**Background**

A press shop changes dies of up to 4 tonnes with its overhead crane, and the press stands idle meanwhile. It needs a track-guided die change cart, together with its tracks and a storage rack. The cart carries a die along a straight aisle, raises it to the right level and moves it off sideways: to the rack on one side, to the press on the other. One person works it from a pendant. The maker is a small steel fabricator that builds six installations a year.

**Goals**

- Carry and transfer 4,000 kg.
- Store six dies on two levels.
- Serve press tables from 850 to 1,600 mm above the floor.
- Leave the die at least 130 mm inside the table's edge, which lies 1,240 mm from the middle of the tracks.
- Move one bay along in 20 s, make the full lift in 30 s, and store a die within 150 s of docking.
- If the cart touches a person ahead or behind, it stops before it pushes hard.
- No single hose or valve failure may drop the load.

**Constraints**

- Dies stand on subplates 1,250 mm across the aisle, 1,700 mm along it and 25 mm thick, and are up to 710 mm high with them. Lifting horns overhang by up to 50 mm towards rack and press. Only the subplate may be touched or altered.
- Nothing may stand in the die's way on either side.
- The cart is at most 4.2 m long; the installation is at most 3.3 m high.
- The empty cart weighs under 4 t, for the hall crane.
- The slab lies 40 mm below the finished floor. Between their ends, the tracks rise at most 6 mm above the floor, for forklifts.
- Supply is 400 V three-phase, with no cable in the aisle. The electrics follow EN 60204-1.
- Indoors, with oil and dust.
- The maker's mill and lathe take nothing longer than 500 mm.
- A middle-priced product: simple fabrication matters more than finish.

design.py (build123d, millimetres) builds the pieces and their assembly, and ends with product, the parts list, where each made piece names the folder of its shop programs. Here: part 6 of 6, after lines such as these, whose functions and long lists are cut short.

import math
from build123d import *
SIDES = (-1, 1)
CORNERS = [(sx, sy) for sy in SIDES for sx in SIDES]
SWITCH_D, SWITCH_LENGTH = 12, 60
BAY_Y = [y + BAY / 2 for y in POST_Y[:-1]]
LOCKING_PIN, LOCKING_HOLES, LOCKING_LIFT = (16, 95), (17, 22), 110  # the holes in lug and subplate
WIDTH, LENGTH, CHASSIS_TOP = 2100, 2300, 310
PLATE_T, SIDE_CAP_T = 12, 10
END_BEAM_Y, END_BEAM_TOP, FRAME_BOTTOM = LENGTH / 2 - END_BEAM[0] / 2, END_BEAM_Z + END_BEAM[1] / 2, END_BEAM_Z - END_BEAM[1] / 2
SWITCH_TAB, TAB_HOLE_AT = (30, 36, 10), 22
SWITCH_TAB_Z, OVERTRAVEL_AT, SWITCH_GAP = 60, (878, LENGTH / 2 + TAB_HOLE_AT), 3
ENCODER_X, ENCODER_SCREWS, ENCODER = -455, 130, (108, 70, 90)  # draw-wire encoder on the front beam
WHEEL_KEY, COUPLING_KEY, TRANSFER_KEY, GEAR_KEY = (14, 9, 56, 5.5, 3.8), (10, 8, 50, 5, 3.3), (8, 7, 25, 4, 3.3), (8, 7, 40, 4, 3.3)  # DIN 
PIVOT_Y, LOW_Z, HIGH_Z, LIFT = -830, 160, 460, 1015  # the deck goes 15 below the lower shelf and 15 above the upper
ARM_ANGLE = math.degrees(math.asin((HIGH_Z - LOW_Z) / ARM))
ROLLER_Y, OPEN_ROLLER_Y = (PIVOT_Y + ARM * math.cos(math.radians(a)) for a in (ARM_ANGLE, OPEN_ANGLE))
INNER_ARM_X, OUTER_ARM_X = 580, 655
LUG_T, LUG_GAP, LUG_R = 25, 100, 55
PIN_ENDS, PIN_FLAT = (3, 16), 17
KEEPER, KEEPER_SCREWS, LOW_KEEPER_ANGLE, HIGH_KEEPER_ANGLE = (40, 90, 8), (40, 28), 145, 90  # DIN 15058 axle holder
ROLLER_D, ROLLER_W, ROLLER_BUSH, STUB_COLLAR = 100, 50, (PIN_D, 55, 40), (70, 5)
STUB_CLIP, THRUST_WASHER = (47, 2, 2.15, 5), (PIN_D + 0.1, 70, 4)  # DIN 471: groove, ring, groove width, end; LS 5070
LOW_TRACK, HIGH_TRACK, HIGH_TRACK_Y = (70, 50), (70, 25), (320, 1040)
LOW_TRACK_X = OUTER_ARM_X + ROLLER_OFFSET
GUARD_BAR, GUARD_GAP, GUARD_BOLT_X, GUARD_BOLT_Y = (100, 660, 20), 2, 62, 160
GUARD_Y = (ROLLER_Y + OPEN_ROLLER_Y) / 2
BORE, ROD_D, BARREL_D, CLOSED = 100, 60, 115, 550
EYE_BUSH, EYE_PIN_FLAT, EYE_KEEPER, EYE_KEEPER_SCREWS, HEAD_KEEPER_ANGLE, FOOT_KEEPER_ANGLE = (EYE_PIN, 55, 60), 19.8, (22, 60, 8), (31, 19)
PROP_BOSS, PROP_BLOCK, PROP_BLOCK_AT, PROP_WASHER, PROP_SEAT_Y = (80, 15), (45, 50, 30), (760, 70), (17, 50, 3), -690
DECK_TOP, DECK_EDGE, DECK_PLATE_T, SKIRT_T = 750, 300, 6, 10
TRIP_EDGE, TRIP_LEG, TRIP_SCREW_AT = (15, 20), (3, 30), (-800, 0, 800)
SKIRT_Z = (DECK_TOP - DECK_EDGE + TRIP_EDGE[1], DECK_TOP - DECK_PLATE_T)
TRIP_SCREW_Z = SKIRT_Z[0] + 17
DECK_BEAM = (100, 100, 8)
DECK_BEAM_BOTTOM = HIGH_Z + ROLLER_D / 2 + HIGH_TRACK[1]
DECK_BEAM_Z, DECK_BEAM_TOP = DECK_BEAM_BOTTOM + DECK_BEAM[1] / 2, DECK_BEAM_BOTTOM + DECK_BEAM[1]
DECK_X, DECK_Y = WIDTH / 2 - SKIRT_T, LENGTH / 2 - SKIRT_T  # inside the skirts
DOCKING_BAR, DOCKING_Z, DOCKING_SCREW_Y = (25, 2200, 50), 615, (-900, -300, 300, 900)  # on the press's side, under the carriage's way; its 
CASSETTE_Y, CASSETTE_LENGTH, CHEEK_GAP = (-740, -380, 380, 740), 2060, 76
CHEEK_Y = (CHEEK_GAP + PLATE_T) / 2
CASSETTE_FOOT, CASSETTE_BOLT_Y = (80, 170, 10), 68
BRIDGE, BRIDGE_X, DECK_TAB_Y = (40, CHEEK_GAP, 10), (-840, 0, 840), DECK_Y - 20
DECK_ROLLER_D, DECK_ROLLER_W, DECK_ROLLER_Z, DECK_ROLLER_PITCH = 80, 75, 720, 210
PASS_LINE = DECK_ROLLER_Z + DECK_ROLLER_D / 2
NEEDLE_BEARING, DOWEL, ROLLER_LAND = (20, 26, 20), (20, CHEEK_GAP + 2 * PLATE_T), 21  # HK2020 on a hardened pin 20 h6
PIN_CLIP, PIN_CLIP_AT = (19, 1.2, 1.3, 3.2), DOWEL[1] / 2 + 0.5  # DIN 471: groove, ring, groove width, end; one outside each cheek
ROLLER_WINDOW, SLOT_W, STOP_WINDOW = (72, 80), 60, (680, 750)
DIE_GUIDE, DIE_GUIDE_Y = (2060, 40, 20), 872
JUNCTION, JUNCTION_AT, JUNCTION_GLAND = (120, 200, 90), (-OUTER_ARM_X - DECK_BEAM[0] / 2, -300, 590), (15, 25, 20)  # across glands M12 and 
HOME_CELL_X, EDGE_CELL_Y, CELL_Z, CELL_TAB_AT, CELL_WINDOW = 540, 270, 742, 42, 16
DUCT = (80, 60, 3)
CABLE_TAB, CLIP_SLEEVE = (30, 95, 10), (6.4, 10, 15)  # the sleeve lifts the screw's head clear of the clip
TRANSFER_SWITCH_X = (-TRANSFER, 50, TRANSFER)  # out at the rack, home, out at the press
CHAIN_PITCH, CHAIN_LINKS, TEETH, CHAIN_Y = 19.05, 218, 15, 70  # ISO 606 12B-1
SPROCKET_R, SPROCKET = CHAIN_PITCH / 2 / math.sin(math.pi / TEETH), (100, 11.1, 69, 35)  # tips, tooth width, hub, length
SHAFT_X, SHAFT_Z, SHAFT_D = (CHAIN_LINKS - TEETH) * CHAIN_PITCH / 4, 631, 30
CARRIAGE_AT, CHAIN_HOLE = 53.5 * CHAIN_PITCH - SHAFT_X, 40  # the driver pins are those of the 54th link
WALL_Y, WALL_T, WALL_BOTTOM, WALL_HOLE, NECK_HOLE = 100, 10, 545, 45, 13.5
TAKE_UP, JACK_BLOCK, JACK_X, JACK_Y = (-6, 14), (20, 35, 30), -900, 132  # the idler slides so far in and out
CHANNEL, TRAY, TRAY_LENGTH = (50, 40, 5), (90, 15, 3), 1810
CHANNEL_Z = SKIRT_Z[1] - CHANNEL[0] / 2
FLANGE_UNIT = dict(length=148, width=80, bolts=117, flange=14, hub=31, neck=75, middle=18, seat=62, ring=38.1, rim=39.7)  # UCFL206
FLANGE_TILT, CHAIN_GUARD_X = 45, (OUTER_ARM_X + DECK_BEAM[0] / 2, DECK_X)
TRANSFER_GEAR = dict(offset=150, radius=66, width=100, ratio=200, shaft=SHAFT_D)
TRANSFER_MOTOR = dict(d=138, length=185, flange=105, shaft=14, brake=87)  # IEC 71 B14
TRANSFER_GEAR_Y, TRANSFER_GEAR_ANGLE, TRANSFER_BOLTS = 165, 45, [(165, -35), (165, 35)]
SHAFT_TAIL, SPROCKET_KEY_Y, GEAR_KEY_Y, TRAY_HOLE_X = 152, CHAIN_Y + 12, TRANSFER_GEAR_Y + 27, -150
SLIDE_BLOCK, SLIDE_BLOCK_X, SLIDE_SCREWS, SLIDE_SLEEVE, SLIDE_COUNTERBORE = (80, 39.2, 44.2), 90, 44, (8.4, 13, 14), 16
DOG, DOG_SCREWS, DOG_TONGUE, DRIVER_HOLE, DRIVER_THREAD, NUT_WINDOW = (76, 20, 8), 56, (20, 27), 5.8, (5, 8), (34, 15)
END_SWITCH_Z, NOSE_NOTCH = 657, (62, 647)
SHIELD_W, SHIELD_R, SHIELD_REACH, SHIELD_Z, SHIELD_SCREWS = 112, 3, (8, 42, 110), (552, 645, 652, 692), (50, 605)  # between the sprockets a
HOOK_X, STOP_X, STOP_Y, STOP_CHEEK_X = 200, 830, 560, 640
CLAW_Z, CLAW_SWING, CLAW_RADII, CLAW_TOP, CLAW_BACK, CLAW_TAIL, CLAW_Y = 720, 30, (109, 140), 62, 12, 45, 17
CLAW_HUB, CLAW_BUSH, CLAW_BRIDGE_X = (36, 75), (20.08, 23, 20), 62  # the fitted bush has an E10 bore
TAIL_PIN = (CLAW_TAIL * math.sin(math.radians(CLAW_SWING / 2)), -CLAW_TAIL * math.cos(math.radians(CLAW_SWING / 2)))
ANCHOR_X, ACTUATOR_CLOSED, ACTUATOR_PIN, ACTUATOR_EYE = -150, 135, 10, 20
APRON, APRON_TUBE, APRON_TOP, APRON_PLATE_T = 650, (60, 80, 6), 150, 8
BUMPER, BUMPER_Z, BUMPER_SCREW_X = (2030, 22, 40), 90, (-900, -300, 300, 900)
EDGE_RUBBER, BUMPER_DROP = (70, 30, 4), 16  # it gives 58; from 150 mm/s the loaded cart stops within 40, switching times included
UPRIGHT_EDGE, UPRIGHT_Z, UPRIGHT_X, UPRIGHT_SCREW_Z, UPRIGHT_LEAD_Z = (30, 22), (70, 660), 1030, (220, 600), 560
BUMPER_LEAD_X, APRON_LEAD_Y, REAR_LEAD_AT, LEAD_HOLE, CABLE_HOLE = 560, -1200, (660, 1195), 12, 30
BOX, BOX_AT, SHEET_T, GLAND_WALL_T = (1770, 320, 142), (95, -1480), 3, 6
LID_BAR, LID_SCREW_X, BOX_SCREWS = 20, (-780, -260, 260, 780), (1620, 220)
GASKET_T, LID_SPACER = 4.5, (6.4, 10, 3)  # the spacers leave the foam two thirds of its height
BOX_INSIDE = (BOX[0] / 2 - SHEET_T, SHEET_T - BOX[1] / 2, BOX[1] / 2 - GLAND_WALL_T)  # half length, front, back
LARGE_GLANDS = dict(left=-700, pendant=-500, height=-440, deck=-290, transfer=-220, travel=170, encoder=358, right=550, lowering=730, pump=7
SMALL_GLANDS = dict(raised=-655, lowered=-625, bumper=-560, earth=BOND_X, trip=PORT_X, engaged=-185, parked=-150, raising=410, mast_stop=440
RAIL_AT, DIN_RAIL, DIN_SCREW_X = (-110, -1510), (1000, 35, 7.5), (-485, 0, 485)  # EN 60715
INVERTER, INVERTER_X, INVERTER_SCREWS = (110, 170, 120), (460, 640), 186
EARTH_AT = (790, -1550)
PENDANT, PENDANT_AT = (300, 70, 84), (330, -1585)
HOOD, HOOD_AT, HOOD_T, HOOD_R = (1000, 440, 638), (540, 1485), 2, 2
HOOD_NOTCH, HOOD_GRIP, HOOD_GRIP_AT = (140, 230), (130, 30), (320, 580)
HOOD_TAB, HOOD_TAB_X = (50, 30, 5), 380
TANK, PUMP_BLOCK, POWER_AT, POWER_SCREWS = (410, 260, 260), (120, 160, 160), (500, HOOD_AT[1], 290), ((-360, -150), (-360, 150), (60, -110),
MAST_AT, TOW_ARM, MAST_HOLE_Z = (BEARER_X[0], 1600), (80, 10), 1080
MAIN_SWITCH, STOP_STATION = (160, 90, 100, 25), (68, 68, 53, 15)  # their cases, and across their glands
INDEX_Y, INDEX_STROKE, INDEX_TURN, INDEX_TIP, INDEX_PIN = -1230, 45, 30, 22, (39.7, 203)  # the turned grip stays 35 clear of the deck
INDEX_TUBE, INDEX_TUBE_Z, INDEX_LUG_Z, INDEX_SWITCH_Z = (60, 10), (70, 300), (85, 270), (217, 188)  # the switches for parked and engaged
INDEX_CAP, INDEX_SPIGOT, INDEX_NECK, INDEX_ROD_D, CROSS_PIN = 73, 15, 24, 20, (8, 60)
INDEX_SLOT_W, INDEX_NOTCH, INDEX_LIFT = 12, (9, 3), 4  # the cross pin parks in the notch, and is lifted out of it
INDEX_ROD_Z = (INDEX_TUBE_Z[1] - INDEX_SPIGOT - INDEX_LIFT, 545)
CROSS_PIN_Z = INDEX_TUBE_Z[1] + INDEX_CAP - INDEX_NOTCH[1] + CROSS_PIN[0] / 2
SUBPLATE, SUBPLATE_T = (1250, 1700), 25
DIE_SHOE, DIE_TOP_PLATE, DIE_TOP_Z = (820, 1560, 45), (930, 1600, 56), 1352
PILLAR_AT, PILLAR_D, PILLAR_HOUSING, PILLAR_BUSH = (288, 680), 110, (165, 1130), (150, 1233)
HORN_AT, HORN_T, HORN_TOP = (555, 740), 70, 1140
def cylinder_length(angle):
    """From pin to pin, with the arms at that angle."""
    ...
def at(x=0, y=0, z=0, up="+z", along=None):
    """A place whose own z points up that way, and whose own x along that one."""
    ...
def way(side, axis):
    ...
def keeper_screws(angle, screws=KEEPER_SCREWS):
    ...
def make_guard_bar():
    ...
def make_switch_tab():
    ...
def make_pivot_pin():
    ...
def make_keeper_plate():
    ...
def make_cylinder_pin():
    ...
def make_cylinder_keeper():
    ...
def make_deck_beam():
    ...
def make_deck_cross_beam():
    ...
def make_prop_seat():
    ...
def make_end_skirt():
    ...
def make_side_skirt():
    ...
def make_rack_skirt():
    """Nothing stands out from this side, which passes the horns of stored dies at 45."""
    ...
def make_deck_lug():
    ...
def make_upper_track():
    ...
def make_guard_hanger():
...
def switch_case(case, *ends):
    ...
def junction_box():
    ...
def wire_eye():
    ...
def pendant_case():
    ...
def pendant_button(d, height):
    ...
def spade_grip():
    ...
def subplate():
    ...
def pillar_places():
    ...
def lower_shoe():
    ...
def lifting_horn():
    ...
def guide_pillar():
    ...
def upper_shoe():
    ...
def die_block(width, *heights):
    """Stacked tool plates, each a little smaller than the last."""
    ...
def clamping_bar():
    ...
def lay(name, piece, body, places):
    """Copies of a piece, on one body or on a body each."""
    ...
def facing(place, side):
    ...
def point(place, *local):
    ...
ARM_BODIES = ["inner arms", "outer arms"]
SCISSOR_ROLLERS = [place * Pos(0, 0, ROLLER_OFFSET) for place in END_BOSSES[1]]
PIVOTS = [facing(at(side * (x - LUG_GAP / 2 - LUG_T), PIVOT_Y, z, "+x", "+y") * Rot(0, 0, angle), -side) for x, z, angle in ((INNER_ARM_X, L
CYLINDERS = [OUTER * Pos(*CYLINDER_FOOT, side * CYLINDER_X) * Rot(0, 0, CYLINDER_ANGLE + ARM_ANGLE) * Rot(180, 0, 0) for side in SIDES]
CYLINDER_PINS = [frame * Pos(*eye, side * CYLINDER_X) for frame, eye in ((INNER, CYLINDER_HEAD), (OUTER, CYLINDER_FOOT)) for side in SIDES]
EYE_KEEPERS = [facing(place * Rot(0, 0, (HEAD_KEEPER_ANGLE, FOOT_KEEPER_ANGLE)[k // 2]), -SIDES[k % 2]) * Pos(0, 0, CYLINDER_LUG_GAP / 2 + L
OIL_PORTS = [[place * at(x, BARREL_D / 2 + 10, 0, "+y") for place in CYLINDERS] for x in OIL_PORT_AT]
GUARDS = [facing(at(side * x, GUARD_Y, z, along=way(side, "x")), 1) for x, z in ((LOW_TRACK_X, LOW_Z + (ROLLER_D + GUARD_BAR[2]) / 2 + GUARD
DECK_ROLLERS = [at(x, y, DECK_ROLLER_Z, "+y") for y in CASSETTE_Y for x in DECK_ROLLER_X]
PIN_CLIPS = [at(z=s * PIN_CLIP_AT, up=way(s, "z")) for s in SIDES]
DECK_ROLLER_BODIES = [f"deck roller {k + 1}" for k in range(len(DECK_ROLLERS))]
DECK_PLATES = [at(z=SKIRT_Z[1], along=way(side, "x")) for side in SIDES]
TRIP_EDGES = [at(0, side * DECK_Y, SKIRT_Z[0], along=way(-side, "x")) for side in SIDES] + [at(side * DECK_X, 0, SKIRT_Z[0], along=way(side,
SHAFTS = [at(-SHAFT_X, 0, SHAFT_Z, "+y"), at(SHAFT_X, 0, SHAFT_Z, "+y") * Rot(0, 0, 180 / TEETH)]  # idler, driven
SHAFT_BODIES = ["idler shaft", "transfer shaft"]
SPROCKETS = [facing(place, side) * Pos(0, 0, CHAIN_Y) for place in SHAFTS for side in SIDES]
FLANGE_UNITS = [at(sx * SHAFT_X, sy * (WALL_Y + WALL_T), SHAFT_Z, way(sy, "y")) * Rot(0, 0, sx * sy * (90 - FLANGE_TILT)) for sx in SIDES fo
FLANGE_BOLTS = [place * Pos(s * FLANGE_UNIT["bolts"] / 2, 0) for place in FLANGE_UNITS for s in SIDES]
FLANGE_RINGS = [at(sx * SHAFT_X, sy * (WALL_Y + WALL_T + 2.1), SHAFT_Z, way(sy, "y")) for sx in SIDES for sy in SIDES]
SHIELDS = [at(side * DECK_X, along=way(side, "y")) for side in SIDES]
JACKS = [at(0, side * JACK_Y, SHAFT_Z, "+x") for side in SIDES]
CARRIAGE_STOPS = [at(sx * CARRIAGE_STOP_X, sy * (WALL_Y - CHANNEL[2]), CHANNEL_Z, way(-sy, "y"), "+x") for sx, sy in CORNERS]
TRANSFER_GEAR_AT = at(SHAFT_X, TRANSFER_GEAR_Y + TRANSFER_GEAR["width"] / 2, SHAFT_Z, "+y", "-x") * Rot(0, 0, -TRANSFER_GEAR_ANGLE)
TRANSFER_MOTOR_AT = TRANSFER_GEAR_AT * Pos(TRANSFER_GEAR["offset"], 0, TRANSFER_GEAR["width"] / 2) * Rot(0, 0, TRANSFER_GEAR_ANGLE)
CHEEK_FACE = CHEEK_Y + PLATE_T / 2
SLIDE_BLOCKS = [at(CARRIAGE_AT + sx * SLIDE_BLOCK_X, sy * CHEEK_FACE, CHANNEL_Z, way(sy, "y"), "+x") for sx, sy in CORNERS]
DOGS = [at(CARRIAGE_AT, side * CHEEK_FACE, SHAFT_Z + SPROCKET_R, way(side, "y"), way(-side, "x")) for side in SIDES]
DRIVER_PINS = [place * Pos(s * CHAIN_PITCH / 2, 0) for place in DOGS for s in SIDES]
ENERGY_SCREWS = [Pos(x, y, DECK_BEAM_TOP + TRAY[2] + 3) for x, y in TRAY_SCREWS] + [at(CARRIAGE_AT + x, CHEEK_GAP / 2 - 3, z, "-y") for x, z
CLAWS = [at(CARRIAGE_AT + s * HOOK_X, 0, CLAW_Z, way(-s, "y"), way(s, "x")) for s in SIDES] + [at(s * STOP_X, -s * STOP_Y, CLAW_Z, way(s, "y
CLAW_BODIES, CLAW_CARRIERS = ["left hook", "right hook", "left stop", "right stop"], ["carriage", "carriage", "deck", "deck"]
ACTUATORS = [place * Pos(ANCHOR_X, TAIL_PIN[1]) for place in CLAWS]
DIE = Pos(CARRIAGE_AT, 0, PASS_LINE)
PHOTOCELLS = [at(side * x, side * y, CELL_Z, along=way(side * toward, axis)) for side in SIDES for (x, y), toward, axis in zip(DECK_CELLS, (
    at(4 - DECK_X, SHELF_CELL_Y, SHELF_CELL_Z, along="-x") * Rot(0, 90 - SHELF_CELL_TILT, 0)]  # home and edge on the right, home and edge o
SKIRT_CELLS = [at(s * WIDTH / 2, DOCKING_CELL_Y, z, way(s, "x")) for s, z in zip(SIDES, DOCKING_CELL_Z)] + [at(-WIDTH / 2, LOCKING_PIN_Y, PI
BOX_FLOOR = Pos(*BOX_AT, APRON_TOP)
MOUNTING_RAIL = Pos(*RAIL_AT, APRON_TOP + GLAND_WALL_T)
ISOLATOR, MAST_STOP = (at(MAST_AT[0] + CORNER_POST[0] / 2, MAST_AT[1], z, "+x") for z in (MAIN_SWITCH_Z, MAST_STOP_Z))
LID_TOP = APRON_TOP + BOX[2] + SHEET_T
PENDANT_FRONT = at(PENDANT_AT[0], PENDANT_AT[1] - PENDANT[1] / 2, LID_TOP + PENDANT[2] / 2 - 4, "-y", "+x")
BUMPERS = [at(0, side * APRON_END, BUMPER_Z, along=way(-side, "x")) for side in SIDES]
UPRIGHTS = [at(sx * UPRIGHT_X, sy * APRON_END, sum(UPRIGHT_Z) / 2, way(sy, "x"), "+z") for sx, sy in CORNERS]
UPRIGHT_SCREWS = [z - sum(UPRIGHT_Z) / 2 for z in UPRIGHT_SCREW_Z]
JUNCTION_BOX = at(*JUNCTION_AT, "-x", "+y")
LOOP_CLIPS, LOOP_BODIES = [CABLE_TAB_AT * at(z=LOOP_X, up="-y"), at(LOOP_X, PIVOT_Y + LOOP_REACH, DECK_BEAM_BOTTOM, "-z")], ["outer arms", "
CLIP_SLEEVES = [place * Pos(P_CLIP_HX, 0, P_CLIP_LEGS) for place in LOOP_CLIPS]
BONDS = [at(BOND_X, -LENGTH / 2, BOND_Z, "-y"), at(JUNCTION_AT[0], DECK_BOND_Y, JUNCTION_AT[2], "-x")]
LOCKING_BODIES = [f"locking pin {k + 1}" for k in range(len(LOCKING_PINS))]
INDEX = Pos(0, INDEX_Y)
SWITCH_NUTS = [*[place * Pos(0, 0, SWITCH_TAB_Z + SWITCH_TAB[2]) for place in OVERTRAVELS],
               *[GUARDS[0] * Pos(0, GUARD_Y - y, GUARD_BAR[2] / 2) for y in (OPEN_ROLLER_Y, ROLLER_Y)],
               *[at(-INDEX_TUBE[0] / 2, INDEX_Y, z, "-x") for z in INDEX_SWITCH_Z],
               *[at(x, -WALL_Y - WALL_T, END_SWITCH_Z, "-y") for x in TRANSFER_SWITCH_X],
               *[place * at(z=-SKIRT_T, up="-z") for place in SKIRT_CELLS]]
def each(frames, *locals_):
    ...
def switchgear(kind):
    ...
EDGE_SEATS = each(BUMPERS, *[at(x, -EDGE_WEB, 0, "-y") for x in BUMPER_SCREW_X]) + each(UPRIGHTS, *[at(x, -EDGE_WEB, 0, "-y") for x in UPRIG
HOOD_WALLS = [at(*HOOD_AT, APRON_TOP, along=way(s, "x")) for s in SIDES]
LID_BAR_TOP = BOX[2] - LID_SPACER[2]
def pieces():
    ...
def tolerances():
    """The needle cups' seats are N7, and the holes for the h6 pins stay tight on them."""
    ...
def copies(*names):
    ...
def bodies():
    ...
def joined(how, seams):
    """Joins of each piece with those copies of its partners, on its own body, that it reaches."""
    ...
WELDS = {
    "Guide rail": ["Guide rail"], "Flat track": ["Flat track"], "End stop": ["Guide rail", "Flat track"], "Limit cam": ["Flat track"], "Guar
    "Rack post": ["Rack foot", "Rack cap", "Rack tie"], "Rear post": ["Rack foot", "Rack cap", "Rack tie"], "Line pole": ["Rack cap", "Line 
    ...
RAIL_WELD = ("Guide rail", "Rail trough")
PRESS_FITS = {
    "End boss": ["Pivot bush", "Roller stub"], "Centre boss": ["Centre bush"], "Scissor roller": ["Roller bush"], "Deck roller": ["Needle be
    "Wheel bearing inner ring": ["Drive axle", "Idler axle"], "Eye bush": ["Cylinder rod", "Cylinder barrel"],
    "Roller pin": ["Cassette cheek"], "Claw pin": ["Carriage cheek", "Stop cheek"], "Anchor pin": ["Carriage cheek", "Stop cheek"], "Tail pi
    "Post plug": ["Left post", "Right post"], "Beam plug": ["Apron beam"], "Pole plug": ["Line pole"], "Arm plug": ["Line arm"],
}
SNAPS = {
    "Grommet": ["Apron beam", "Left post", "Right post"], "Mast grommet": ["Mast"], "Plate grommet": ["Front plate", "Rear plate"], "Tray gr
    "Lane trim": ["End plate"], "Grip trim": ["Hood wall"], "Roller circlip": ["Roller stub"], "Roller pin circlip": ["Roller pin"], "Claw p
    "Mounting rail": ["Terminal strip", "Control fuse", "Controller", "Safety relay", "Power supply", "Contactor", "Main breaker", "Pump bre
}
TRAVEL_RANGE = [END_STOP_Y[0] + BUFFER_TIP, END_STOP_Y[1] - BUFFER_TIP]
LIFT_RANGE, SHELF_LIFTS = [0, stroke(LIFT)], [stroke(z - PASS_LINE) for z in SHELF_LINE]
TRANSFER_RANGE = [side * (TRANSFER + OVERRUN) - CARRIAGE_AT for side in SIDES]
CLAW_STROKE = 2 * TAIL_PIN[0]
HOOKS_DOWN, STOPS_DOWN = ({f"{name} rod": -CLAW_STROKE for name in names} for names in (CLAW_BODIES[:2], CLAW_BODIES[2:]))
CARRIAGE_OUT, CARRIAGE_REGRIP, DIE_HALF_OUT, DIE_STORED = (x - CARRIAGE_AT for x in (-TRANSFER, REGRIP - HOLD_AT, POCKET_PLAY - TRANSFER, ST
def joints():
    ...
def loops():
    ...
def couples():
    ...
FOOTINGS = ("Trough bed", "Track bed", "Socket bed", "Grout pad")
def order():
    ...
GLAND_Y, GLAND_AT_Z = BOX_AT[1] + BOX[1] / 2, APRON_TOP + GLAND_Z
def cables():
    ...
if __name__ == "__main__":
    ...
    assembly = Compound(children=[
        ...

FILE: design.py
        *lay("Roller washer", ring(*THRUST_WASHER), ARM_BODIES, each(SCISSOR_ROLLERS, Pos(0, 0, ROLLER_W / 2 + 0.6))),  # Roller washer
        *lay("Roller circlip", circlip(*STUB_CLIP), ARM_BODIES, each(SCISSOR_ROLLERS, Pos(0, 0, ROLLER_W / 2 + THRUST_WASHER[2] + 0.6))),  # Roller circlip
        *lay("Pivot pin", make_pivot_pin(), ["chassis", "deck"], PIVOTS),  # Pivot pin
        *lay("Keeper plate", make_keeper_plate(), ["chassis", "deck"], PIVOTS),  # Keeper plate
        *lay("Keeper bolt, thread lock", hex_bolt(10, 25), ["chassis", "deck"], each(PIVOTS, *[Pos(u, v, KEEPER[2]) for u, v in keeper_screws(0)])),  # Keeper bolt, thread lock
        *lay("Grease nipple", grease_nipple(), ["chassis", "deck"], each(PIVOTS, Pos(0, 0, PIN_ENDS[1]))),  # Grease nipple
        *lay("Guard bar", make_guard_bar(), ["chassis", "deck"], GUARDS),  # Guard bar
        *lay("Guard bolt, thread lock", hex_bolt(12, 40), ["chassis", "deck"], [place * at(GUARD_BOLT_X, t * GUARD_BOLT_Y, up * GUARD_BAR[2] / 2, way(up, "z")) for place, up in zip(GUARDS, (1, 1, -1, -1)) for t in SIDES]),  # Guard bolt, thread lock
        *lay("Lift switch", barrel_sensor(), "chassis", [at(-LOW_TRACK_X, y, LOW_Z + ROLLER_D / 2 + SWITCH_GAP, "-z") for y in (OPEN_ROLLER_Y, ROLLER_Y)]),  # Lift switch
        *lay("Cylinder barrel", cylinder_barrel(), "barrels", CYLINDERS),  # Cylinder barrel
        *lay("Cylinder rod", cylinder_rod(), "rods", each(CYLINDERS, Pos(cylinder_length(ARM_ANGLE) - CLOSED, 0))),  # Cylinder rod
        *lay("Seat valve", seat_valve(), "barrels", OIL_PORTS[0]),  # Seat valve
        *lay("Breather", breather(), "barrels", OIL_PORTS[1]),  # Breather
        *lay("Eye bush", ring(*EYE_BUSH), ["rods", "barrels"], each(CYLINDER_PINS, Pos(0, 0, -EYE_BUSH[2] / 2))),  # Eye bush
        *lay("Cylinder pin", make_cylinder_pin(), ARM_BODIES, EYE_KEEPERS),  # Cylinder pin
        *lay("Cylinder keeper", make_cylinder_keeper(), ARM_BODIES, EYE_KEEPERS),  # Cylinder keeper
        *lay("Cylinder keeper screw, thread lock", cap_screw(8, 20), ARM_BODIES, each(EYE_KEEPERS, *[Pos(u, v, EYE_KEEPER[2]) for u, v in keeper_screws(0, EYE_KEEPER_SCREWS)])),  # Cylinder keeper screw, thread lock
        *lay("Cylinder nipple", grease_nipple(), ARM_BODIES, each(EYE_KEEPERS, Pos(0, 0, PIN_ENDS[1]))),  # Cylinder nipple

        *lay("Deck beam", make_deck_beam(), "deck", [Pos(s * OUTER_ARM_X, 0, DECK_BEAM_Z) for s in SIDES]),  # Deck beam
        *lay("Deck cross beam", make_deck_cross_beam(), "deck", [Pos(0, s * (DECK_Y - DECK_BEAM[0] / 2), DECK_BEAM_Z) for s in SIDES]),  # Deck cross beam
        *lay("End skirt", make_end_skirt(), "deck", [Pos(0, s * (DECK_Y + SKIRT_T / 2)) for s in SIDES]),  # End skirt
        *lay("Side skirt", make_side_skirt(), "deck", [Pos(DECK_X + SKIRT_T / 2)]),  # Side skirt
        *lay("Rack skirt", make_rack_skirt(), "deck", [Pos(-DECK_X - SKIRT_T / 2)]),  # Rack skirt
        *lay("Prop seat", make_prop_seat(), "deck", [at(s * (OUTER_ARM_X + DECK_BEAM[0] / 2), PROP_SEAT_Y, DECK_BEAM_Z, along=way(s, "x")) for s in SIDES]),  # Prop seat
        *lay("Deck lug", make_deck_lug(), "deck", [Pos(s * OUTER_ARM_X + t * (LUG_GAP + LUG_T) / 2, PIVOT_Y, HIGH_Z) for s in SIDES for t in SIDES]),  # Deck lug
        *lay("Upper track", make_upper_track(), "deck", [Pos(s * OUTER_ARM_X, sum(HIGH_TRACK_Y) / 2, DECK_BEAM_BOTTOM - HIGH_TRACK[1] / 2) for s in SIDES]),  # Upper track
        *lay("Guard hanger", make_guard_hanger(), "deck", [at(s * (OUTER_ARM_X + (DECK_BEAM[0] + LUG_T) / 2), GUARD_Y + t * GUARD_BOLT_Y, HIGH_Z - ROLLER_D / 2 - GUARD_GAP, along=way(s, "x")) for s in SIDES for t in SIDES]),  # Guard hanger
        *lay("Deck tab", make_bridge(), "deck", [at(x, s * DECK_TAB_Y, SKIRT_Z[1] - BRIDGE[2] / 2, along="+y") for s in SIDES for x in BRIDGE_X]),  # Deck tab
        *lay("Docking bar", make_docking_bar(), "deck", [Pos((WIDTH + DOCKING_BAR[0]) / 2, 0, DOCKING_Z)]),  # Docking bar
        *lay("Docking screw", sunk_screw(10, 35), "deck", [at(WIDTH / 2 + DOCKING_BAR[0], y, DOCKING_Z, "+x") for y in DOCKING_SCREW_Y]),  # Docking screw
        *lay("End trip edge", trip_edge(2 * DECK_X - 20), "deck", TRIP_EDGES[:2]),  # End trip edge
        *lay("Side trip edge", trip_edge(2 * DECK_Y - 20), "deck", TRIP_EDGES[2:]),  # Side trip edge
        *lay("Trip edge screw", button_screw(6, 12), "deck", each(TRIP_EDGES, *[at(x, TRIP_LEG[0], TRIP_SCREW_Z - SKIRT_Z[0], "+y") for x in TRIP_SCREW_AT])),  # Trip edge screw
        *lay("Cassette cheek", make_cassette_cheek(), "deck", [Pos(0, y + s * CHEEK_Y, DECK_ROLLER_Z) for y in CASSETTE_Y for s in SIDES]),  # Cassette cheek
        *lay("Cassette foot", make_cassette_foot(), "deck", [Pos(s * OUTER_ARM_X, y, DECK_BEAM_TOP) for y in CASSETTE_Y for s in SIDES]),  # Cassette foot
        *lay("Cassette bridge", make_bridge(), "deck", [Pos(x, y, SKIRT_Z[1] - BRIDGE[2] / 2) for y in CASSETTE_Y for x in BRIDGE_X]),  # Cassette bridge
        *lay("Cassette screw", cap_screw(8, 20), "deck", [Pos(s * OUTER_ARM_X, y + t * CASSETTE_BOLT_Y, DECK_BEAM_TOP + CASSETTE_FOOT[2]) for y in CASSETTE_Y for s in SIDES for t in SIDES]),  # Cassette screw
        *lay("Deck roller", make_deck_roller(), DECK_ROLLER_BODIES, DECK_ROLLERS),  # Deck roller
        *lay("Needle bearing", ring(*NEEDLE_BEARING), DECK_ROLLER_BODIES, [facing(place, s) * Pos(0, 0, DECK_ROLLER_W / 2 - 1 - NEEDLE_BEARING[2]) for place in DECK_ROLLERS for s in SIDES]),  # Needle bearing
        *lay("Roller pin", grooved_pin(), "deck", DECK_ROLLERS),  # Roller pin
        *lay("Roller pin circlip", circlip(*PIN_CLIP), "deck", each(DECK_ROLLERS, *PIN_CLIPS)),  # Roller pin circlip
        *lay("Deck plate", make_deck_plate(), "deck", DECK_PLATES),  # Deck plate
        *lay("Die guide", make_die_guide(), "deck", [at(0, s * DIE_GUIDE_Y, DECK_TOP + DIE_GUIDE[2] / 2, along=way(-s, "x")) for s in SIDES]),  # Die guide
        *lay("Deck screw", sunk_screw(6, 16), "deck", each(DECK_PLATES, *[Pos(x, y, DECK_PLATE_T) for x, y in deck_screws()])),  # Deck screw
        *lay("Junction box", junction_box(), "deck", [JUNCTION_BOX]),  # Junction box
        *lay("Junction screw", cap_screw(6, 12), "deck", each([JUNCTION_BOX], *[Pos(s * (JUNCTION[1] / 2 + 10), 0, 4) for s in SIDES])),  # Junction screw
        *lay("Cable clip", p_clip_band(), LOOP_BODIES, LOOP_CLIPS),  # Cable clip
        *lay("Cable clip liner", p_clip_liner(), LOOP_BODIES, LOOP_CLIPS),  # Cable clip liner
        *lay("Clip sleeve", ring(*CLIP_SLEEVE), LOOP_BODIES, CLIP_SLEEVES),  # Clip sleeve
        *lay("Clip screw, thread lock", cap_screw(6, 25), LOOP_BODIES, each(CLIP_SLEEVES, Pos(0, 0, CLIP_SLEEVE[2]))),  # Clip screw, thread lock
        *lay("Photocell tab", make_switch_tab(), "deck", each(PHOTOCELLS, Pos(0, -TAB_HOLE_AT, -CELL_TAB_AT))),  # Photocell tab
        *lay("Photocell", barrel_sensor(), "deck", PHOTOCELLS),  # Photocell
        *lay("Photocell nut", hex_nut(SWITCH_D, 18, 6), "deck", each(PHOTOCELLS, at(z=-CELL_TAB_AT, up="-z"))),  # Photocell nut
        *lay("Docking photocell", barrel_sensor(), "deck", SKIRT_CELLS[:2]),  # Docking photocell
        *lay("Pin photocell", barrel_sensor(), "deck", SKIRT_CELLS[2:]),  # Pin photocell
        *lay("Wire eye", wire_eye(), "deck", [at(ENCODER_X, DECK_BEAM[0] / 2 - DECK_Y, DECK_BEAM_BOTTOM, "-z")]),  # Wire eye
        *lay("Cable duct", make_cable_duct(), "deck", [Pos(0, 0, DECK_BEAM_BOTTOM - DUCT[1])]),  # Cable duct
        *lay("Bonding tag", ring(6.4, 12, 1), ["chassis", "deck"], BONDS),  # Bonding tag
        *lay("Bonding screw", cap_screw(6, 10), ["chassis", "deck"], each(BONDS, Pos(0, 0, 1))),  # Bonding screw

        *lay("Transfer wall", make_transfer_wall(), "deck", [Pos(0, s * (WALL_Y + WALL_T / 2)) for s in SIDES]),  # Transfer wall
        *lay("Guide channel", make_guide_channel(), "deck", [at(0, s * WALL_Y, CHANNEL_Z, way(-s, "y"), "+x") for s in SIDES]),  # Guide channel
        *lay("Cable tray", make_cable_tray(), "deck", [Pos(0, 0, DECK_BEAM_TOP)]),  # Cable tray
        *lay("Tray grommet", grommet(CABLE_HOLE, TRAY[2]), "deck", [Pos(TRAY_HOLE_X, 0, DECK_BEAM_TOP + TRAY[2])]),  # Tray grommet
        *lay("Energy chain", energy_chain(), "deck", [Pos(0, 0, DECK_BEAM_TOP + TRAY[2])]),  # Energy chain
        *lay("Energy chain bracket", energy_chain_bracket(), "carriage", [Pos(CARRIAGE_AT)]),  # Energy chain bracket
        *lay("Energy chain screw, thread lock", button_screw(5, 10), ["deck", "carriage"], ENERGY_SCREWS),  # Energy chain screw, thread lock
        *lay("Chain guard", make_chain_guard(), "deck", [at(z=WALL_BOTTOM, along=way(s, "x")) for s in SIDES]),  # Chain guard
        *lay("Sprocket shield", make_sprocket_shield(), "deck", SHIELDS),  # Sprocket shield
        *lay("Shield screw", button_screw(6, 12), "deck", each(SHIELDS, *[at(s * SHIELD_SCREWS[0] / 2, SHEET_T, SHIELD_SCREWS[1], "+y") for s in SIDES])),  # Shield screw
        *lay("Jack block", make_jack_block(), "deck", [at(JACK_X, s * (WALL_Y + WALL_T), SHAFT_Z, way(s, "z")) for s in SIDES]),  # Jack block
        *lay("Transfer bracket", make_transfer_bracket(), "deck", [Pos(SHAFT_X, TRANSFER_GEAR_Y - PLATE_T / 2, SHAFT_Z)]),  # Transfer bracket
        *lay("Stop cheek", make_stop_cheek(), "deck", [at(s * STOP_X, -s * STOP_Y + t * CHEEK_Y, CLAW_Z, along=way(s, "x")) for s in SIDES for t in SIDES]),  # Stop cheek
        *lay("Idler shaft", make_idler_shaft(), "idler shaft", SHAFTS[:1]),  # Idler shaft
        *lay("Transfer shaft", make_transfer_shaft(), "transfer shaft", SHAFTS[1:]),  # Transfer shaft
        *lay("Sprocket", sprocket(), SHAFT_BODIES, SPROCKETS),  # Sprocket
        *lay("Sprocket key", parallel_key(TRANSFER_KEY, SHAFT_D), SHAFT_BODIES, each(SPROCKETS, Pos(0, 0, SPROCKET_KEY_Y - CHAIN_Y))),  # Sprocket key
        *lay("Sprocket set screw, thread lock", set_screw(6, 16), SHAFT_BODIES, each(SPROCKETS, at(SHAFT_D / 2 + TRANSFER_KEY[1] - TRANSFER_KEY[3] + 16, 0, SPROCKET[3] / 2, "+x"))),  # Sprocket set screw, thread lock
        *lay("Flange bearing housing", flange_unit_housing(), "deck", FLANGE_UNITS),  # Flange bearing housing
        *lay("Flange bearing inner ring", flange_unit_ring(), SHAFT_BODIES, FLANGE_RINGS),  # Flange bearing inner ring
        *lay("Flange bearing set screw", set_screw(6, 5), SHAFT_BODIES, each(FLANGE_RINGS, GRUB)),  # Flange bearing set screw
        *lay("Flange bearing bolt", carriage_bolt(), "deck", [place * Rot(0, 0, FLANGE_TILT) * at(z=-WALL_T, up="-z") for place in FLANGE_BOLTS]),  # Flange bearing bolt
        *lay("Flange bearing washer", ring(13, 24, 2.5), "deck", each(FLANGE_BOLTS, Pos(0, 0, FLANGE_UNIT["flange"]))),  # Flange bearing washer
        *lay("Flange bearing nut", hex_nut(12, 18, 10.8, 3.6), "deck", each(FLANGE_BOLTS, Pos(0, 0, FLANGE_UNIT["flange"] + 2.5))),  # Flange bearing nut
        *lay("Jack bolt", hex_bolt(10, 65), "deck", each(JACKS, Pos(0, 0, FLANGE_UNIT["neck"] / 2 - SHAFT_X + 65))),  # Jack bolt
        *lay("Jack nut", hex_nut(10, 16, 8.4), "deck", each(JACKS, Pos(0, 0, JACK_X + JACK_BLOCK[0] / 2))),  # Jack nut
        *lay("Roller chain", roller_chain(), "deck", [at(-SHAFT_X, s * CHAIN_Y, SHAFT_Z, "-y", "+x") for s in SIDES]),  # Roller chain
        *lay("Gear key", parallel_key(GEAR_KEY, SHAFT_D), "transfer shaft", [SHAFTS[1] * Pos(0, 0, GEAR_KEY_Y)]),  # Gear key
        *lay("Transfer gear case", gear_case(TRANSFER_GEAR, TRANSFER_BOLTS, 10, 44), "deck", [TRANSFER_GEAR_AT]),  # Transfer gear case
        *lay("Transfer gear output", transfer_output(), "transfer shaft", [SHAFTS[1] * Pos(0, 0, TRANSFER_GEAR_Y + TRANSFER_GEAR["width"] / 2)]),  # Transfer gear output
        *lay("Transfer layshaft", layshaft(TRANSFER_GEAR), "transfer layshaft", [TRANSFER_GEAR_AT * Pos(gear_train(TRANSFER_GEAR)[1], 0)]),  # Transfer layshaft
        *lay("Transfer motor stator", motor_housing(TRANSFER_MOTOR), "deck", [TRANSFER_MOTOR_AT]),  # Transfer motor stator
        *lay("Transfer motor rotor", motor_rotor(TRANSFER_MOTOR, TRANSFER_GEAR), "transfer rotor", [TRANSFER_MOTOR_AT]),  # Transfer motor rotor
        *lay("Transfer brake", motor_brake(TRANSFER_MOTOR), "deck", [TRANSFER_MOTOR_AT * Pos(0, 0, TRANSFER_MOTOR["length"])]),  # Transfer brake
        *lay("Transfer motor cowl", motor_cowl(TRANSFER_MOTOR), "deck", [TRANSFER_MOTOR_AT * Pos(0, 0, TRANSFER_MOTOR["length"])]),  # Transfer motor cowl
        *lay("Transfer encoder", motor_encoder(), "deck", [TRANSFER_MOTOR_AT * Pos(0, 0, TRANSFER_MOTOR["length"] + 70)]),  # Transfer encoder
        *lay("Transfer gear bolt, thread lock", hex_bolt(10, 25), "deck", [TRANSFER_GEAR_AT * at(u, v, -TRANSFER_GEAR["width"] / 2 - PLATE_T, "-z") for u, v in TRANSFER_BOLTS]),  # Transfer gear bolt, thread lock
        *lay("Transfer switch", barrel_sensor(), "deck", [at(x, -CHEEK_FACE - DOG[2] - 2, END_SWITCH_Z, "+y") for x in TRANSFER_SWITCH_X]),  # Transfer switch
        *lay("Carriage stop", make_carriage_stop(), "deck", CARRIAGE_STOPS),  # Carriage stop
        *lay("Carriage stop screw, thread lock", cap_screw(10, 30), "deck", each(CARRIAGE_STOPS, at(z=-CHANNEL[2] - WALL_T, up="-z"))),  # Carriage stop screw, thread lock
        *lay("Carriage cheek", make_carriage_cheek(), "carriage", [Pos(CARRIAGE_AT, s * CHEEK_Y) for s in SIDES]),  # Carriage cheek
        *lay("Slide block", make_slide_block(), "carriage", SLIDE_BLOCKS),  # Slide block

        *lay("Slide sleeve", ring(*SLIDE_SLEEVE), "carriage", each(SLIDE_BLOCKS, *[Pos(s * SLIDE_SCREWS / 2, 0) for s in SIDES])),  # Slide sleeve
        *lay("Slide washer", ring(8.4, 15, 1.6), "carriage", each(SLIDE_BLOCKS, *[Pos(s * SLIDE_SCREWS / 2, 0, SLIDE_SLEEVE[2]) for s in SIDES])),  # Slide washer
        *lay("Slide screw, thread lock", cap_screw(8, 25), "carriage", each(SLIDE_BLOCKS, *[Pos(s * SLIDE_SCREWS / 2, 0, SLIDE_SLEEVE[2] + 1.6) for s in SIDES])),  # Slide screw, thread lock
        *lay("Chain dog", make_chain_dog(), "carriage", DOGS),  # Chain dog
        *lay("Driver pin", driver_pin(), "carriage", DRIVER_PINS),  # Driver pin
        *lay("Driver nut", hex_nut(DRIVER_THREAD[0], 8, 4.7, 1.5), "carriage", each(DRIVER_PINS, at(up="-z"))),  # Driver nut
        *lay("Dog screw, thread lock", sunk_screw(6, 20), "carriage", each(DOGS, *[Pos(s * DOG_SCREWS / 2, 0, DOG[2]) for s in SIDES])),  # Dog screw, thread lock
        *lay("Claw bridge", make_bridge(), CLAW_CARRIERS, each(CLAWS, at(CLAW_BRIDGE_X, CLAW_BACK + BRIDGE[2] / 2, 0, "+y", "+x"))),  # Claw bridge
        *lay("Claw", make_claw(), CLAW_BODIES, each(CLAWS, *[Pos(0, 0, s * CLAW_Y) for s in SIDES])),  # Claw
        *lay("Claw hub", make_claw_hub(), CLAW_BODIES, CLAWS),  # Claw hub
        *lay("Claw bush", ring(*CLAW_BUSH), CLAW_BODIES, [facing(place, s) * Pos(0, 0, CLAW_HUB[1] / 2 - 0.5 - CLAW_BUSH[2]) for place in CLAWS for s in SIDES]),  # Claw bush
        *lay("Claw pin", grooved_pin(), CLAW_CARRIERS, CLAWS),  # Claw pin
        *lay("Claw pin circlip", circlip(*PIN_CLIP), CLAW_CARRIERS, each(CLAWS, *PIN_CLIPS)),  # Claw pin circlip
        *lay("Tail pin", dowel(ACTUATOR_PIN, 45), CLAW_BODIES, each(CLAWS, Pos(*TAIL_PIN))),  # Tail pin
        *lay("Anchor pin", dowel(ACTUATOR_PIN, DOWEL[1]), CLAW_CARRIERS, ACTUATORS),  # Anchor pin
        *lay("Actuator spacer", make_actuator_spacer(), CLAW_CARRIERS, [facing(place, s) * Pos(0, 0, ACTUATOR_EYE / 2 + 0.3) for place in ACTUATORS for s in SIDES]),  # Actuator spacer
        *lay("Actuator case", actuator_case(), [f"{name} actuator" for name in CLAW_BODIES], ACTUATORS),  # Actuator case
        *lay("Actuator rod", actuator_rod(), [f"{name} rod" for name in CLAW_BODIES], each(ACTUATORS, Pos(TAIL_PIN[0] - ANCHOR_X - ACTUATOR_CLOSED, 0))),  # Actuator rod

        *lay("Index lug", make_index_lug(), "chassis", [Pos(0, INDEX_Y, z) for z in INDEX_LUG_Z]),  # Index lug
        *lay("Index guide", make_index_guide(), "chassis", [INDEX]),  # Index guide
        *lay("Index cap", make_index_cap(), "chassis", [INDEX * Pos(0, 0, INDEX_TUBE_Z[1]) * Rot(0, 0, 90 + INDEX_TURN)]),  # Index cap
        *lay("Index pin", make_index_pin(), "index pin", [Pos(0, INDEX_Y, INDEX_TIP)]),  # Index pin
        *lay("Index stud, thread lock", set_screw(10, 35), "index pin", [Pos(0, INDEX_Y, INDEX_ROD_Z[0] + 17)]),  # Index stud, thread lock
        *lay("Index rod", make_index_rod(), "index pin", [INDEX]),  # Index rod
        *lay("Index cross pin", dowel(*CROSS_PIN), "index pin", [at(0, INDEX_Y, CROSS_PIN_Z, "+y")]),  # Index cross pin
        *lay("Index grip", spade_grip(), "index pin", [Pos(0, INDEX_Y, INDEX_ROD_Z[1])]),  # Index grip
        *lay("Index spring", make_index_spring(), "chassis", [Pos(0, INDEX_Y, INDEX_TIP + INDEX_PIN[1])]),  # Index spring
        *lay("Index switch", barrel_sensor(), "chassis", [at(-INDEX_PIN[0] / 2 - 1.5, INDEX_Y, z, "+x") for z in INDEX_SWITCH_Z]),  # Index switch
        *lay("Switch nut", hex_nut(SWITCH_D, 18, 6), ["chassis", "deck"], SWITCH_NUTS),  # Switch nut

        *lay("Bumper carrier", edge_carrier(*BUMPER, BUMPER_SCREW_X), "chassis", BUMPERS),  # Bumper carrier
        *lay("Bumper rubber", edge_rubber(BUMPER[0]), "chassis", each(BUMPERS, Pos(0, -BUMPER[1], -BUMPER_DROP))),  # Bumper rubber
        *lay("Upright carrier", edge_carrier(UPRIGHT_Z[1] - UPRIGHT_Z[0], UPRIGHT_EDGE[1], UPRIGHT_EDGE[0], UPRIGHT_SCREWS), "chassis", UPRIGHTS),  # Upright carrier
        *lay("Upright rubber", edge_rubber(UPRIGHT_Z[1] - UPRIGHT_Z[0]), "chassis", each(UPRIGHTS, Pos(0, -UPRIGHT_EDGE[1]))),  # Upright rubber
        *lay("Edge screw", cap_screw(6, 12), "chassis", EDGE_SEATS),  # Edge screw
        *lay("Box floor", make_box_floor(), "chassis", [BOX_FLOOR]),  # Box floor
        *lay("Box front", make_box_front(), "chassis", [BOX_FLOOR * Pos(0, (SHEET_T - BOX[1]) / 2)]),  # Box front
        *lay("Gland wall", make_gland_wall(), "chassis", [BOX_FLOOR * Pos(0, (BOX[1] - GLAND_WALL_T) / 2)]),  # Gland wall
        *lay("Box end", make_box_end(), "chassis", [BOX_FLOOR * Pos(s * (BOX[0] - SHEET_T) / 2, 0) for s in SIDES]),  # Box end
        *lay("Lid bar", make_lid_bar(), "chassis", [BOX_FLOOR * Pos(0, y, LID_BAR_TOP - LID_BAR / 2) for _, y in lid_screws()[:2]]),  # Lid bar
        *lay("End bar", make_end_bar(), "chassis", [BOX_FLOOR * Pos(s * (BOX_INSIDE[0] - LID_BAR / 2), 0, LID_BAR_TOP - LID_BAR / 2) for s in SIDES]),  # End bar
        *lay("Lid gasket", lid_gasket(), "chassis", [BOX_FLOOR * Pos(0, 0, LID_BAR_TOP)]),  # Lid gasket
        *lay("Lid spacer", ring(*LID_SPACER), "chassis", [BOX_FLOOR * Pos(x, y, LID_BAR_TOP) for x, y in lid_screws()]),  # Lid spacer
        *lay("Box screw", cap_screw(8, 16), "chassis", [BOX_FLOOR * Pos(x, y, GLAND_WALL_T) for x, y in box_screws()]),  # Box screw
        *lay("Box lid", make_box_lid(), "chassis", [BOX_FLOOR * Pos(0, 0, BOX[2])]),  # Box lid
        *lay("Lid screw", button_screw(6, 16), "chassis", [BOX_FLOOR * Pos(x, y, BOX[2] + SHEET_T) for x, y in lid_screws()]),  # Lid screw
        *lay("Cable gland", cable_gland(20), "chassis", [at(x, GLAND_Y, GLAND_AT_Z, "+y") for x in LARGE_GLANDS.values()]),  # Cable gland
        *lay("Sensor gland", cable_gland(12), "chassis", [at(x, GLAND_Y, GLAND_AT_Z, "+y") for x in SMALL_GLANDS.values()]),  # Sensor gland
        *lay("Mounting rail", mounting_rail(), "chassis", [MOUNTING_RAIL]),  # Mounting rail
        *lay("Rail screw", button_screw(5, 6), "chassis", [MOUNTING_RAIL * Pos(x, 0, 1) for x in DIN_SCREW_X]),  # Rail screw
        *lay("Terminal strip", rail_device("terminals"), "chassis", switchgear("terminals")),  # Terminal strip
        *lay("Controller", rail_device("controller"), "chassis", switchgear("controller")),  # Controller
        *lay("Safety relay", rail_device("relay"), "chassis", switchgear("relay")),  # Safety relay
        *lay("Trip edge relay", rail_device("edge relay"), "chassis", switchgear("edge relay")),  # Trip edge relay
        *lay("Valve driver", rail_device("driver"), "chassis", switchgear("driver")),  # Valve driver
        *lay("Raise driver", rail_device("raise driver"), "chassis", switchgear("raise driver")),  # Raise driver
        *lay("Power supply", rail_device("supply"), "chassis", switchgear("supply")),  # Power supply
        *lay("Contactor", rail_device("contactor"), "chassis", switchgear("contactor")),  # Contactor
        *lay("Main breaker", rail_device("breaker"), "chassis", switchgear("breaker")[:1]),  # Main breaker
        *lay("Pump breaker", rail_device("breaker"), "chassis", switchgear("breaker")[1:]),  # Pump breaker
        *lay("Control fuse", rail_device("fuse"), "chassis", switchgear("fuse")),  # Control fuse
        *lay("Travel inverter", inverter(), "chassis", [Pos(INVERTER_X[0], RAIL_AT[1], APRON_TOP + GLAND_WALL_T)]),  # Travel inverter
        *lay("Transfer inverter", inverter(), "chassis", [Pos(INVERTER_X[1], RAIL_AT[1], APRON_TOP + GLAND_WALL_T)]),  # Transfer inverter
        *lay("Inverter screw", cap_screw(5, 8), "chassis", [Pos(x, y, APRON_TOP + GLAND_WALL_T + 3) for x, y in inverter_screws()]),  # Inverter screw
        *lay("Earth tag", ring(5.3, 12, 1), "chassis", [Pos(*EARTH_AT, APRON_TOP + GLAND_WALL_T)]),  # Earth tag
        *lay("Earth screw", button_screw(5, 6), "chassis", [Pos(*EARTH_AT, APRON_TOP + GLAND_WALL_T + 1)]),  # Earth screw
        *lay("Isolator handle", isolator_handle(), "chassis", [ISOLATOR * Pos(0, 0, MAIN_SWITCH[2])]),  # Isolator handle
        *lay("Isolator", switch_case(MAIN_SWITCH, *SIDES), "chassis", [ISOLATOR]),  # Isolator
        *lay("Emergency stop button", stop_button(), "chassis", [MAST_STOP * Pos(0, 0, STOP_STATION[2])]),  # Emergency stop button
        *lay("Emergency stop case", switch_case(STOP_STATION, -1), "chassis", [MAST_STOP]),  # Emergency stop case
        *lay("Switch case screw", cap_screw(6, 12), "chassis", [Pos(*MAST_AT) * place * Pos(0, 0, 4) for place in mast_screws()]),  # Switch case screw
        *lay("Pendant case", pendant_case(), "chassis", [Pos(*PENDANT_AT, LID_TOP)]),  # Pendant case
        *lay("Pendant stop button", pendant_button(40, 24), "chassis", [PENDANT_FRONT * Pos(-75, -4)]),  # Pendant stop button
        *lay("Pendant key switch", pendant_button(28, 22), "chassis", [Pos(PENDANT_AT[0] - 72, PENDANT_AT[1], LID_TOP + PENDANT[2])]),  # Pendant key switch
        *lay("Pendant black button", pendant_button(28, 10), "chassis", [PENDANT_FRONT * Pos(x, 0) for x in (-25, 45)]),  # Pendant black button
        *lay("Pendant white button", pendant_button(28, 10), "chassis", [PENDANT_FRONT * Pos(x, 0) for x in (10, 80)]),  # Pendant white button
        *lay("Height encoder", lugged_box(*ENCODER, ENCODER_SCREWS), "chassis", [Pos(ENCODER_X, -END_BEAM_Y, END_BEAM_TOP)]),  # Height encoder
        *lay("Encoder screw", cap_screw(6, 12), "chassis", [Pos(ENCODER_X + s * ENCODER_SCREWS / 2, -END_BEAM_Y, END_BEAM_TOP + 4) for s in SIDES]),  # Encoder screw
        *lay("Oil tank", oil_tank(), "chassis", [Pos(*POWER_AT)]),  # Oil tank
        *lay("Motor pump", motor_pump(), "chassis", [Pos(*POWER_AT)]),  # Motor pump
        *lay("Power unit screw, thread lock", cap_screw(8, 20), "chassis", [Pos(x, y, APRON_TOP + 10) for x, y in power_screws()]),  # Power unit screw, thread lock
        *lay("Hood wall", make_hood_wall(), "chassis", HOOD_WALLS),  # Hood wall
        *lay("Grip trim", edge_trim(*HOOD_GRIP, HOOD_T), "chassis", each(HOOD_WALLS, *[at(s * HOOD_GRIP_AT[0], -HOOD[1] / 2, HOOD_GRIP_AT[1], "-y", "+x") for s in SIDES])),  # Grip trim
        *lay("Hood top", make_hood_top(), "chassis", [Pos(*HOOD_AT, APRON_TOP + HOOD[2])]),  # Hood top
        *lay("Hood tab", make_hood_tab(), "chassis", [at(x, y, APRON_TOP, along=way(y - HOOD_AT[1], "x")) for x, y in hood_screws()]),  # Hood tab
        *lay("Hood screw", cap_screw(8, 16), "chassis", [Pos(x, y, APRON_TOP + HOOD_TAB[2]) for x, y in hood_screws()]),  # Hood screw

        *lay("Die subplate", subplate(), "die", [DIE]),  # Die subplate
        *lay("Die lower shoe", lower_shoe(), "die", [DIE]),  # Die lower shoe
        *lay("Die horn", lifting_horn(), "die", [DIE * at(sx * HORN_AT[0], sy * HORN_AT[1], SUBPLATE_T, along=way(sx, "x")) for sx, sy in CORNERS]),  # Die horn
        *lay("Die pillar", guide_pillar(), "die", each([Pos(CARRIAGE_AT, 0, PILLAR_HOUSING[1])], *pillar_places())),  # Die pillar
        *lay("Die block", die_block(400, 25, 60, 160), "die", [DIE * Pos(0, 0, SUBPLATE_T + DIE_SHOE[2] + 190)]),  # Die block
        *lay("Die punch", die_block(400, 60, 115, DIE_TOP_Z - PASS_LINE - SUBPLATE_T - DIE_SHOE[2] - 350), "die", [at(CARRIAGE_AT, 0, DIE_TOP_Z, "-z")]),  # Die punch
        *lay("Die upper shoe", upper_shoe(), "die", [Pos(CARRIAGE_AT, 0, DIE_TOP_Z)]),  # Die upper shoe
        *lay("Die clamping bar", clamping_bar(), "die", [Pos(CARRIAGE_AT + x, 0, DIE_TOP_Z + DIE_TOP_PLATE[2]) for x in (-280, -95, 95, 280)]),  # Die clamping bar
    ])


    product = {
        "name": "Rail-guided die change cart with scissor lift, tracks and die rack",
        "yearly": 6,
        "pieces": pieces(),
        "bodies": bodies(),
        "joins": joined("weld", WELDS) + [[*seam, "weld"] for seam in zip(*map(copies, RAIL_WELD))] +
                 joined("press", PRESS_FITS) + joined("snap", SNAPS) + joined("glue", {"Lid gasket": ["Lid bar", "End bar"], "Post reflector": ["Rack post"]}) + [["Pendant case-1", "Box lid-1", "rests"]],
        "joints": joints(),
        "stops": [
            {"joint": "travel", "at": TRAVEL_RANGE[0], "between": ["Travel buffer-1", "End stop-1"]},
            {"joint": "travel", "at": TRAVEL_RANGE[1], "between": ["Travel buffer-3", "End stop-3"]},
            {"joint": "lift", "at": 0, "between": ["Deck beam-1", "Rest pad-1"]},
            {"joint": "transfer", "at": TRANSFER_RANGE[0], "between": ["Slide block-1", "Carriage stop-1"]},
            {"joint": "transfer", "at": TRANSFER_RANGE[1], "between": ["Slide block-2", "Carriage stop-2"]},
        ],
        "loops": loops(),
        "couples": couples(),
        "springs": [{"copy": "Index spring-1", "from": ["index pin", point(INDEX, 0, 0, INDEX_TIP + INDEX_PIN[1])], "to": ["chassis", point(INDEX, 0, 0, INDEX_TUBE_Z[1] - INDEX_SPIGOT)]}],
        "drives": [
            {"joint": "travel", "by": ["Travel motor stator-1", "Travel motor rotor-1"], "rated": 4600, "peak": 6900, "speed": 150, "brake": True},  # the peak is the motor's; the wheels of the empty cart slip before it
            {"joint": "lift", "by": ["Cylinder barrel-1", "Cylinder rod-1"], "rated": 267000, "peak": 267000, "speed": 13, "brake": True},
            {"joint": "transfer", "by": ["Transfer motor stator-1", "Transfer motor rotor-1"], "rated": 4000, "peak": 4200, "speed": 33, "brake": True},  # the slip clutch sets the peak
            # the actuators have no brake: their spindles lock themselves
            *[{"joint": f"{name} rod", "by": [f"Actuator case-{k + 1}", f"Actuator rod-{k + 1}"], "rated": 750, "peak": 900, "speed": 15, "brake": True} for k, name in enumerate(CLAW_BODIES)],
        ],
        "tools": [{"on": "Deck plate-1", "at": point(Pos(0, -SLOT_W, DECK_TOP)), "payload_kg": 4000}],  # the die lies on the rollers, 10 above this plate
        # Supply rails
        #   400 V 3~: conductor line, current collector, cable in the mast, main switch on the mast, "supply", main breaker 16 A, three poles of two main contactors in series
        #   24 V 20 A: power supply, fed ahead of the contactors, and a four-channel electronic fuse (controller, safety relays, sensors and the deck's logic, switched rail)
        #   switched 24 V 10 A: through the fourth poles of both main contactors; the only feed of the claw actuators, of the raise driver and, through the trip edge relay too, of the valve driver
        #   earth: the line's fourth pole goes to the screw in the box floor and the terminal strip; chassis ("earth") and deck (junction box) have a screw each
        # Loads, with their driver and the gland that their cable leaves by
        #   travel motor 0.75 kW 1.9 A and its brake: travel inverter 2.4 A with brake output, "travel"; its encoder: the same inverter, "encoder"
        #   transfer motor 0.37 kW 1.1 A and its brake: transfer inverter 1.7 A with brake output, "transfer", over the scissor to the junction box
        #   pump motor 4 kW 8.2 A: pump breaker and third contactor 25 A, "pump"
        #   raising valve 0.8 A: raise driver, "raising"; the oil lifts the seat valves' poppets by itself
        #   lowering valve and two seat valves, 0.8 A each: valve driver, "lowering", "left_seat" and "right_seat"; these two also bring the poppet switches to the controller
        #   four claw actuators, 2.5 A each, two at a time: I/O module in the junction box, "deck", which also reads their end switches, the transfer encoder
        #   height encoder 4-20 mA, "height"; inductive switches: controller inputs, "raised", "lowered", "ahead", "behind", "parked" and "engaged"
        # Safety circuit
        #   stop buttons ("mast_stop", "pendant"), bumpers ("bumper", "rear") and upright edges ("left", "right", "rear_left", "rear_right"): safety relay. It takes the
        #   torque off both inverters and drops both main contactors, and so 400 V and the switched 24 V: the spring brakes and all valves close, and the claws stay where they are
        #   four trip edges in series, on a cable of their own ("trip"): trip edge relay, whose contacts cut the feed of lowering and seat valves only: the deck stops sinking, and can still be raised
        # Interlocks
        #   travel and lift need the carriage on its home switch, or both covered with hooks and die stops up;
        #   travel also needs the index pin parked. A hook or die stop is lowered only while the deck is docked
        #   docked is: index pin engaged, height encoder within 3 of that station's taught level. Only then does the carriage leave home,
        #   and it stops if one of these is lost; with a broken lead it never comes on
        #   a hook lets go only when a die stop's end switch says up, or at an outer transfer switch: at the rack;
        #   at the press, once the die is clamped and the pendant's key is turned
        #   the lowering valve opens only when both poppet switches say open, so that no cylinder is left with the whole load; no line joins the cylinders behind their valves
        #   while a die crosses, the proportional valves relevel the deck at creep speed by the height encoder, by 10 at most
        "cables": cables(),
        "order": order(),
        "show": [
            {"move": {"travel": BAY_Y[1], "index.slide": INDEX_LIFT}, "seconds": 1.2},
            {"move": {"index.turn": INDEX_TURN}, "seconds": 0.2},
            {"move": {"index.slide": -INDEX_STROKE}, "seconds": 0.3},
            {"move": {"lift": SHELF_LIFTS[1]}, "seconds": 1.6},
            {"move": {"left stop rod": -CLAW_STROKE, LOCKING_BODIES[3]: LOCKING_LIFT}, "seconds": 0.2},
            {"move": {"transfer": CARRIAGE_OUT, "die": DIE_HALF_OUT}, "seconds": 0.9},
            {"move": {"left stop rod": 0}, "seconds": 0.2},
            {"move": HOOKS_DOWN, "seconds": 0.2},
            {"move": {"transfer": CARRIAGE_REGRIP}, "seconds": 0.5},
            {"move": {"left hook rod": 0}, "seconds": 0.2},
            {"move": {"left stop rod": -CLAW_STROKE}, "seconds": 0.2},
            {"move": {"transfer": CARRIAGE_OUT, "die": DIE_STORED}, "seconds": 0.9},
            {"move": {LOCKING_BODIES[3]: 0}, "seconds": 0.2},
            {"move": HOOKS_DOWN, "seconds": 0.2},
            {"move": {"transfer": 0}, "seconds": 0.7},
        ],
        "carries": [{"on": [copy for copy, place in zip(copies("Deck roller"), DECK_ROLLERS) if abs(place.position.X - CARRIAGE_AT) < SUBPLATE[0] / 2], "newtons": 40000}],
        "tolerances": tolerances(),
        "stands": False,
        "mounted": copies(*FOOTINGS),
        "spec": {"grams": 6400000, "volts": 400},  # my estimate: 3,300 kg of cart and 3,100 kg of tracks and rack, without the die
    }
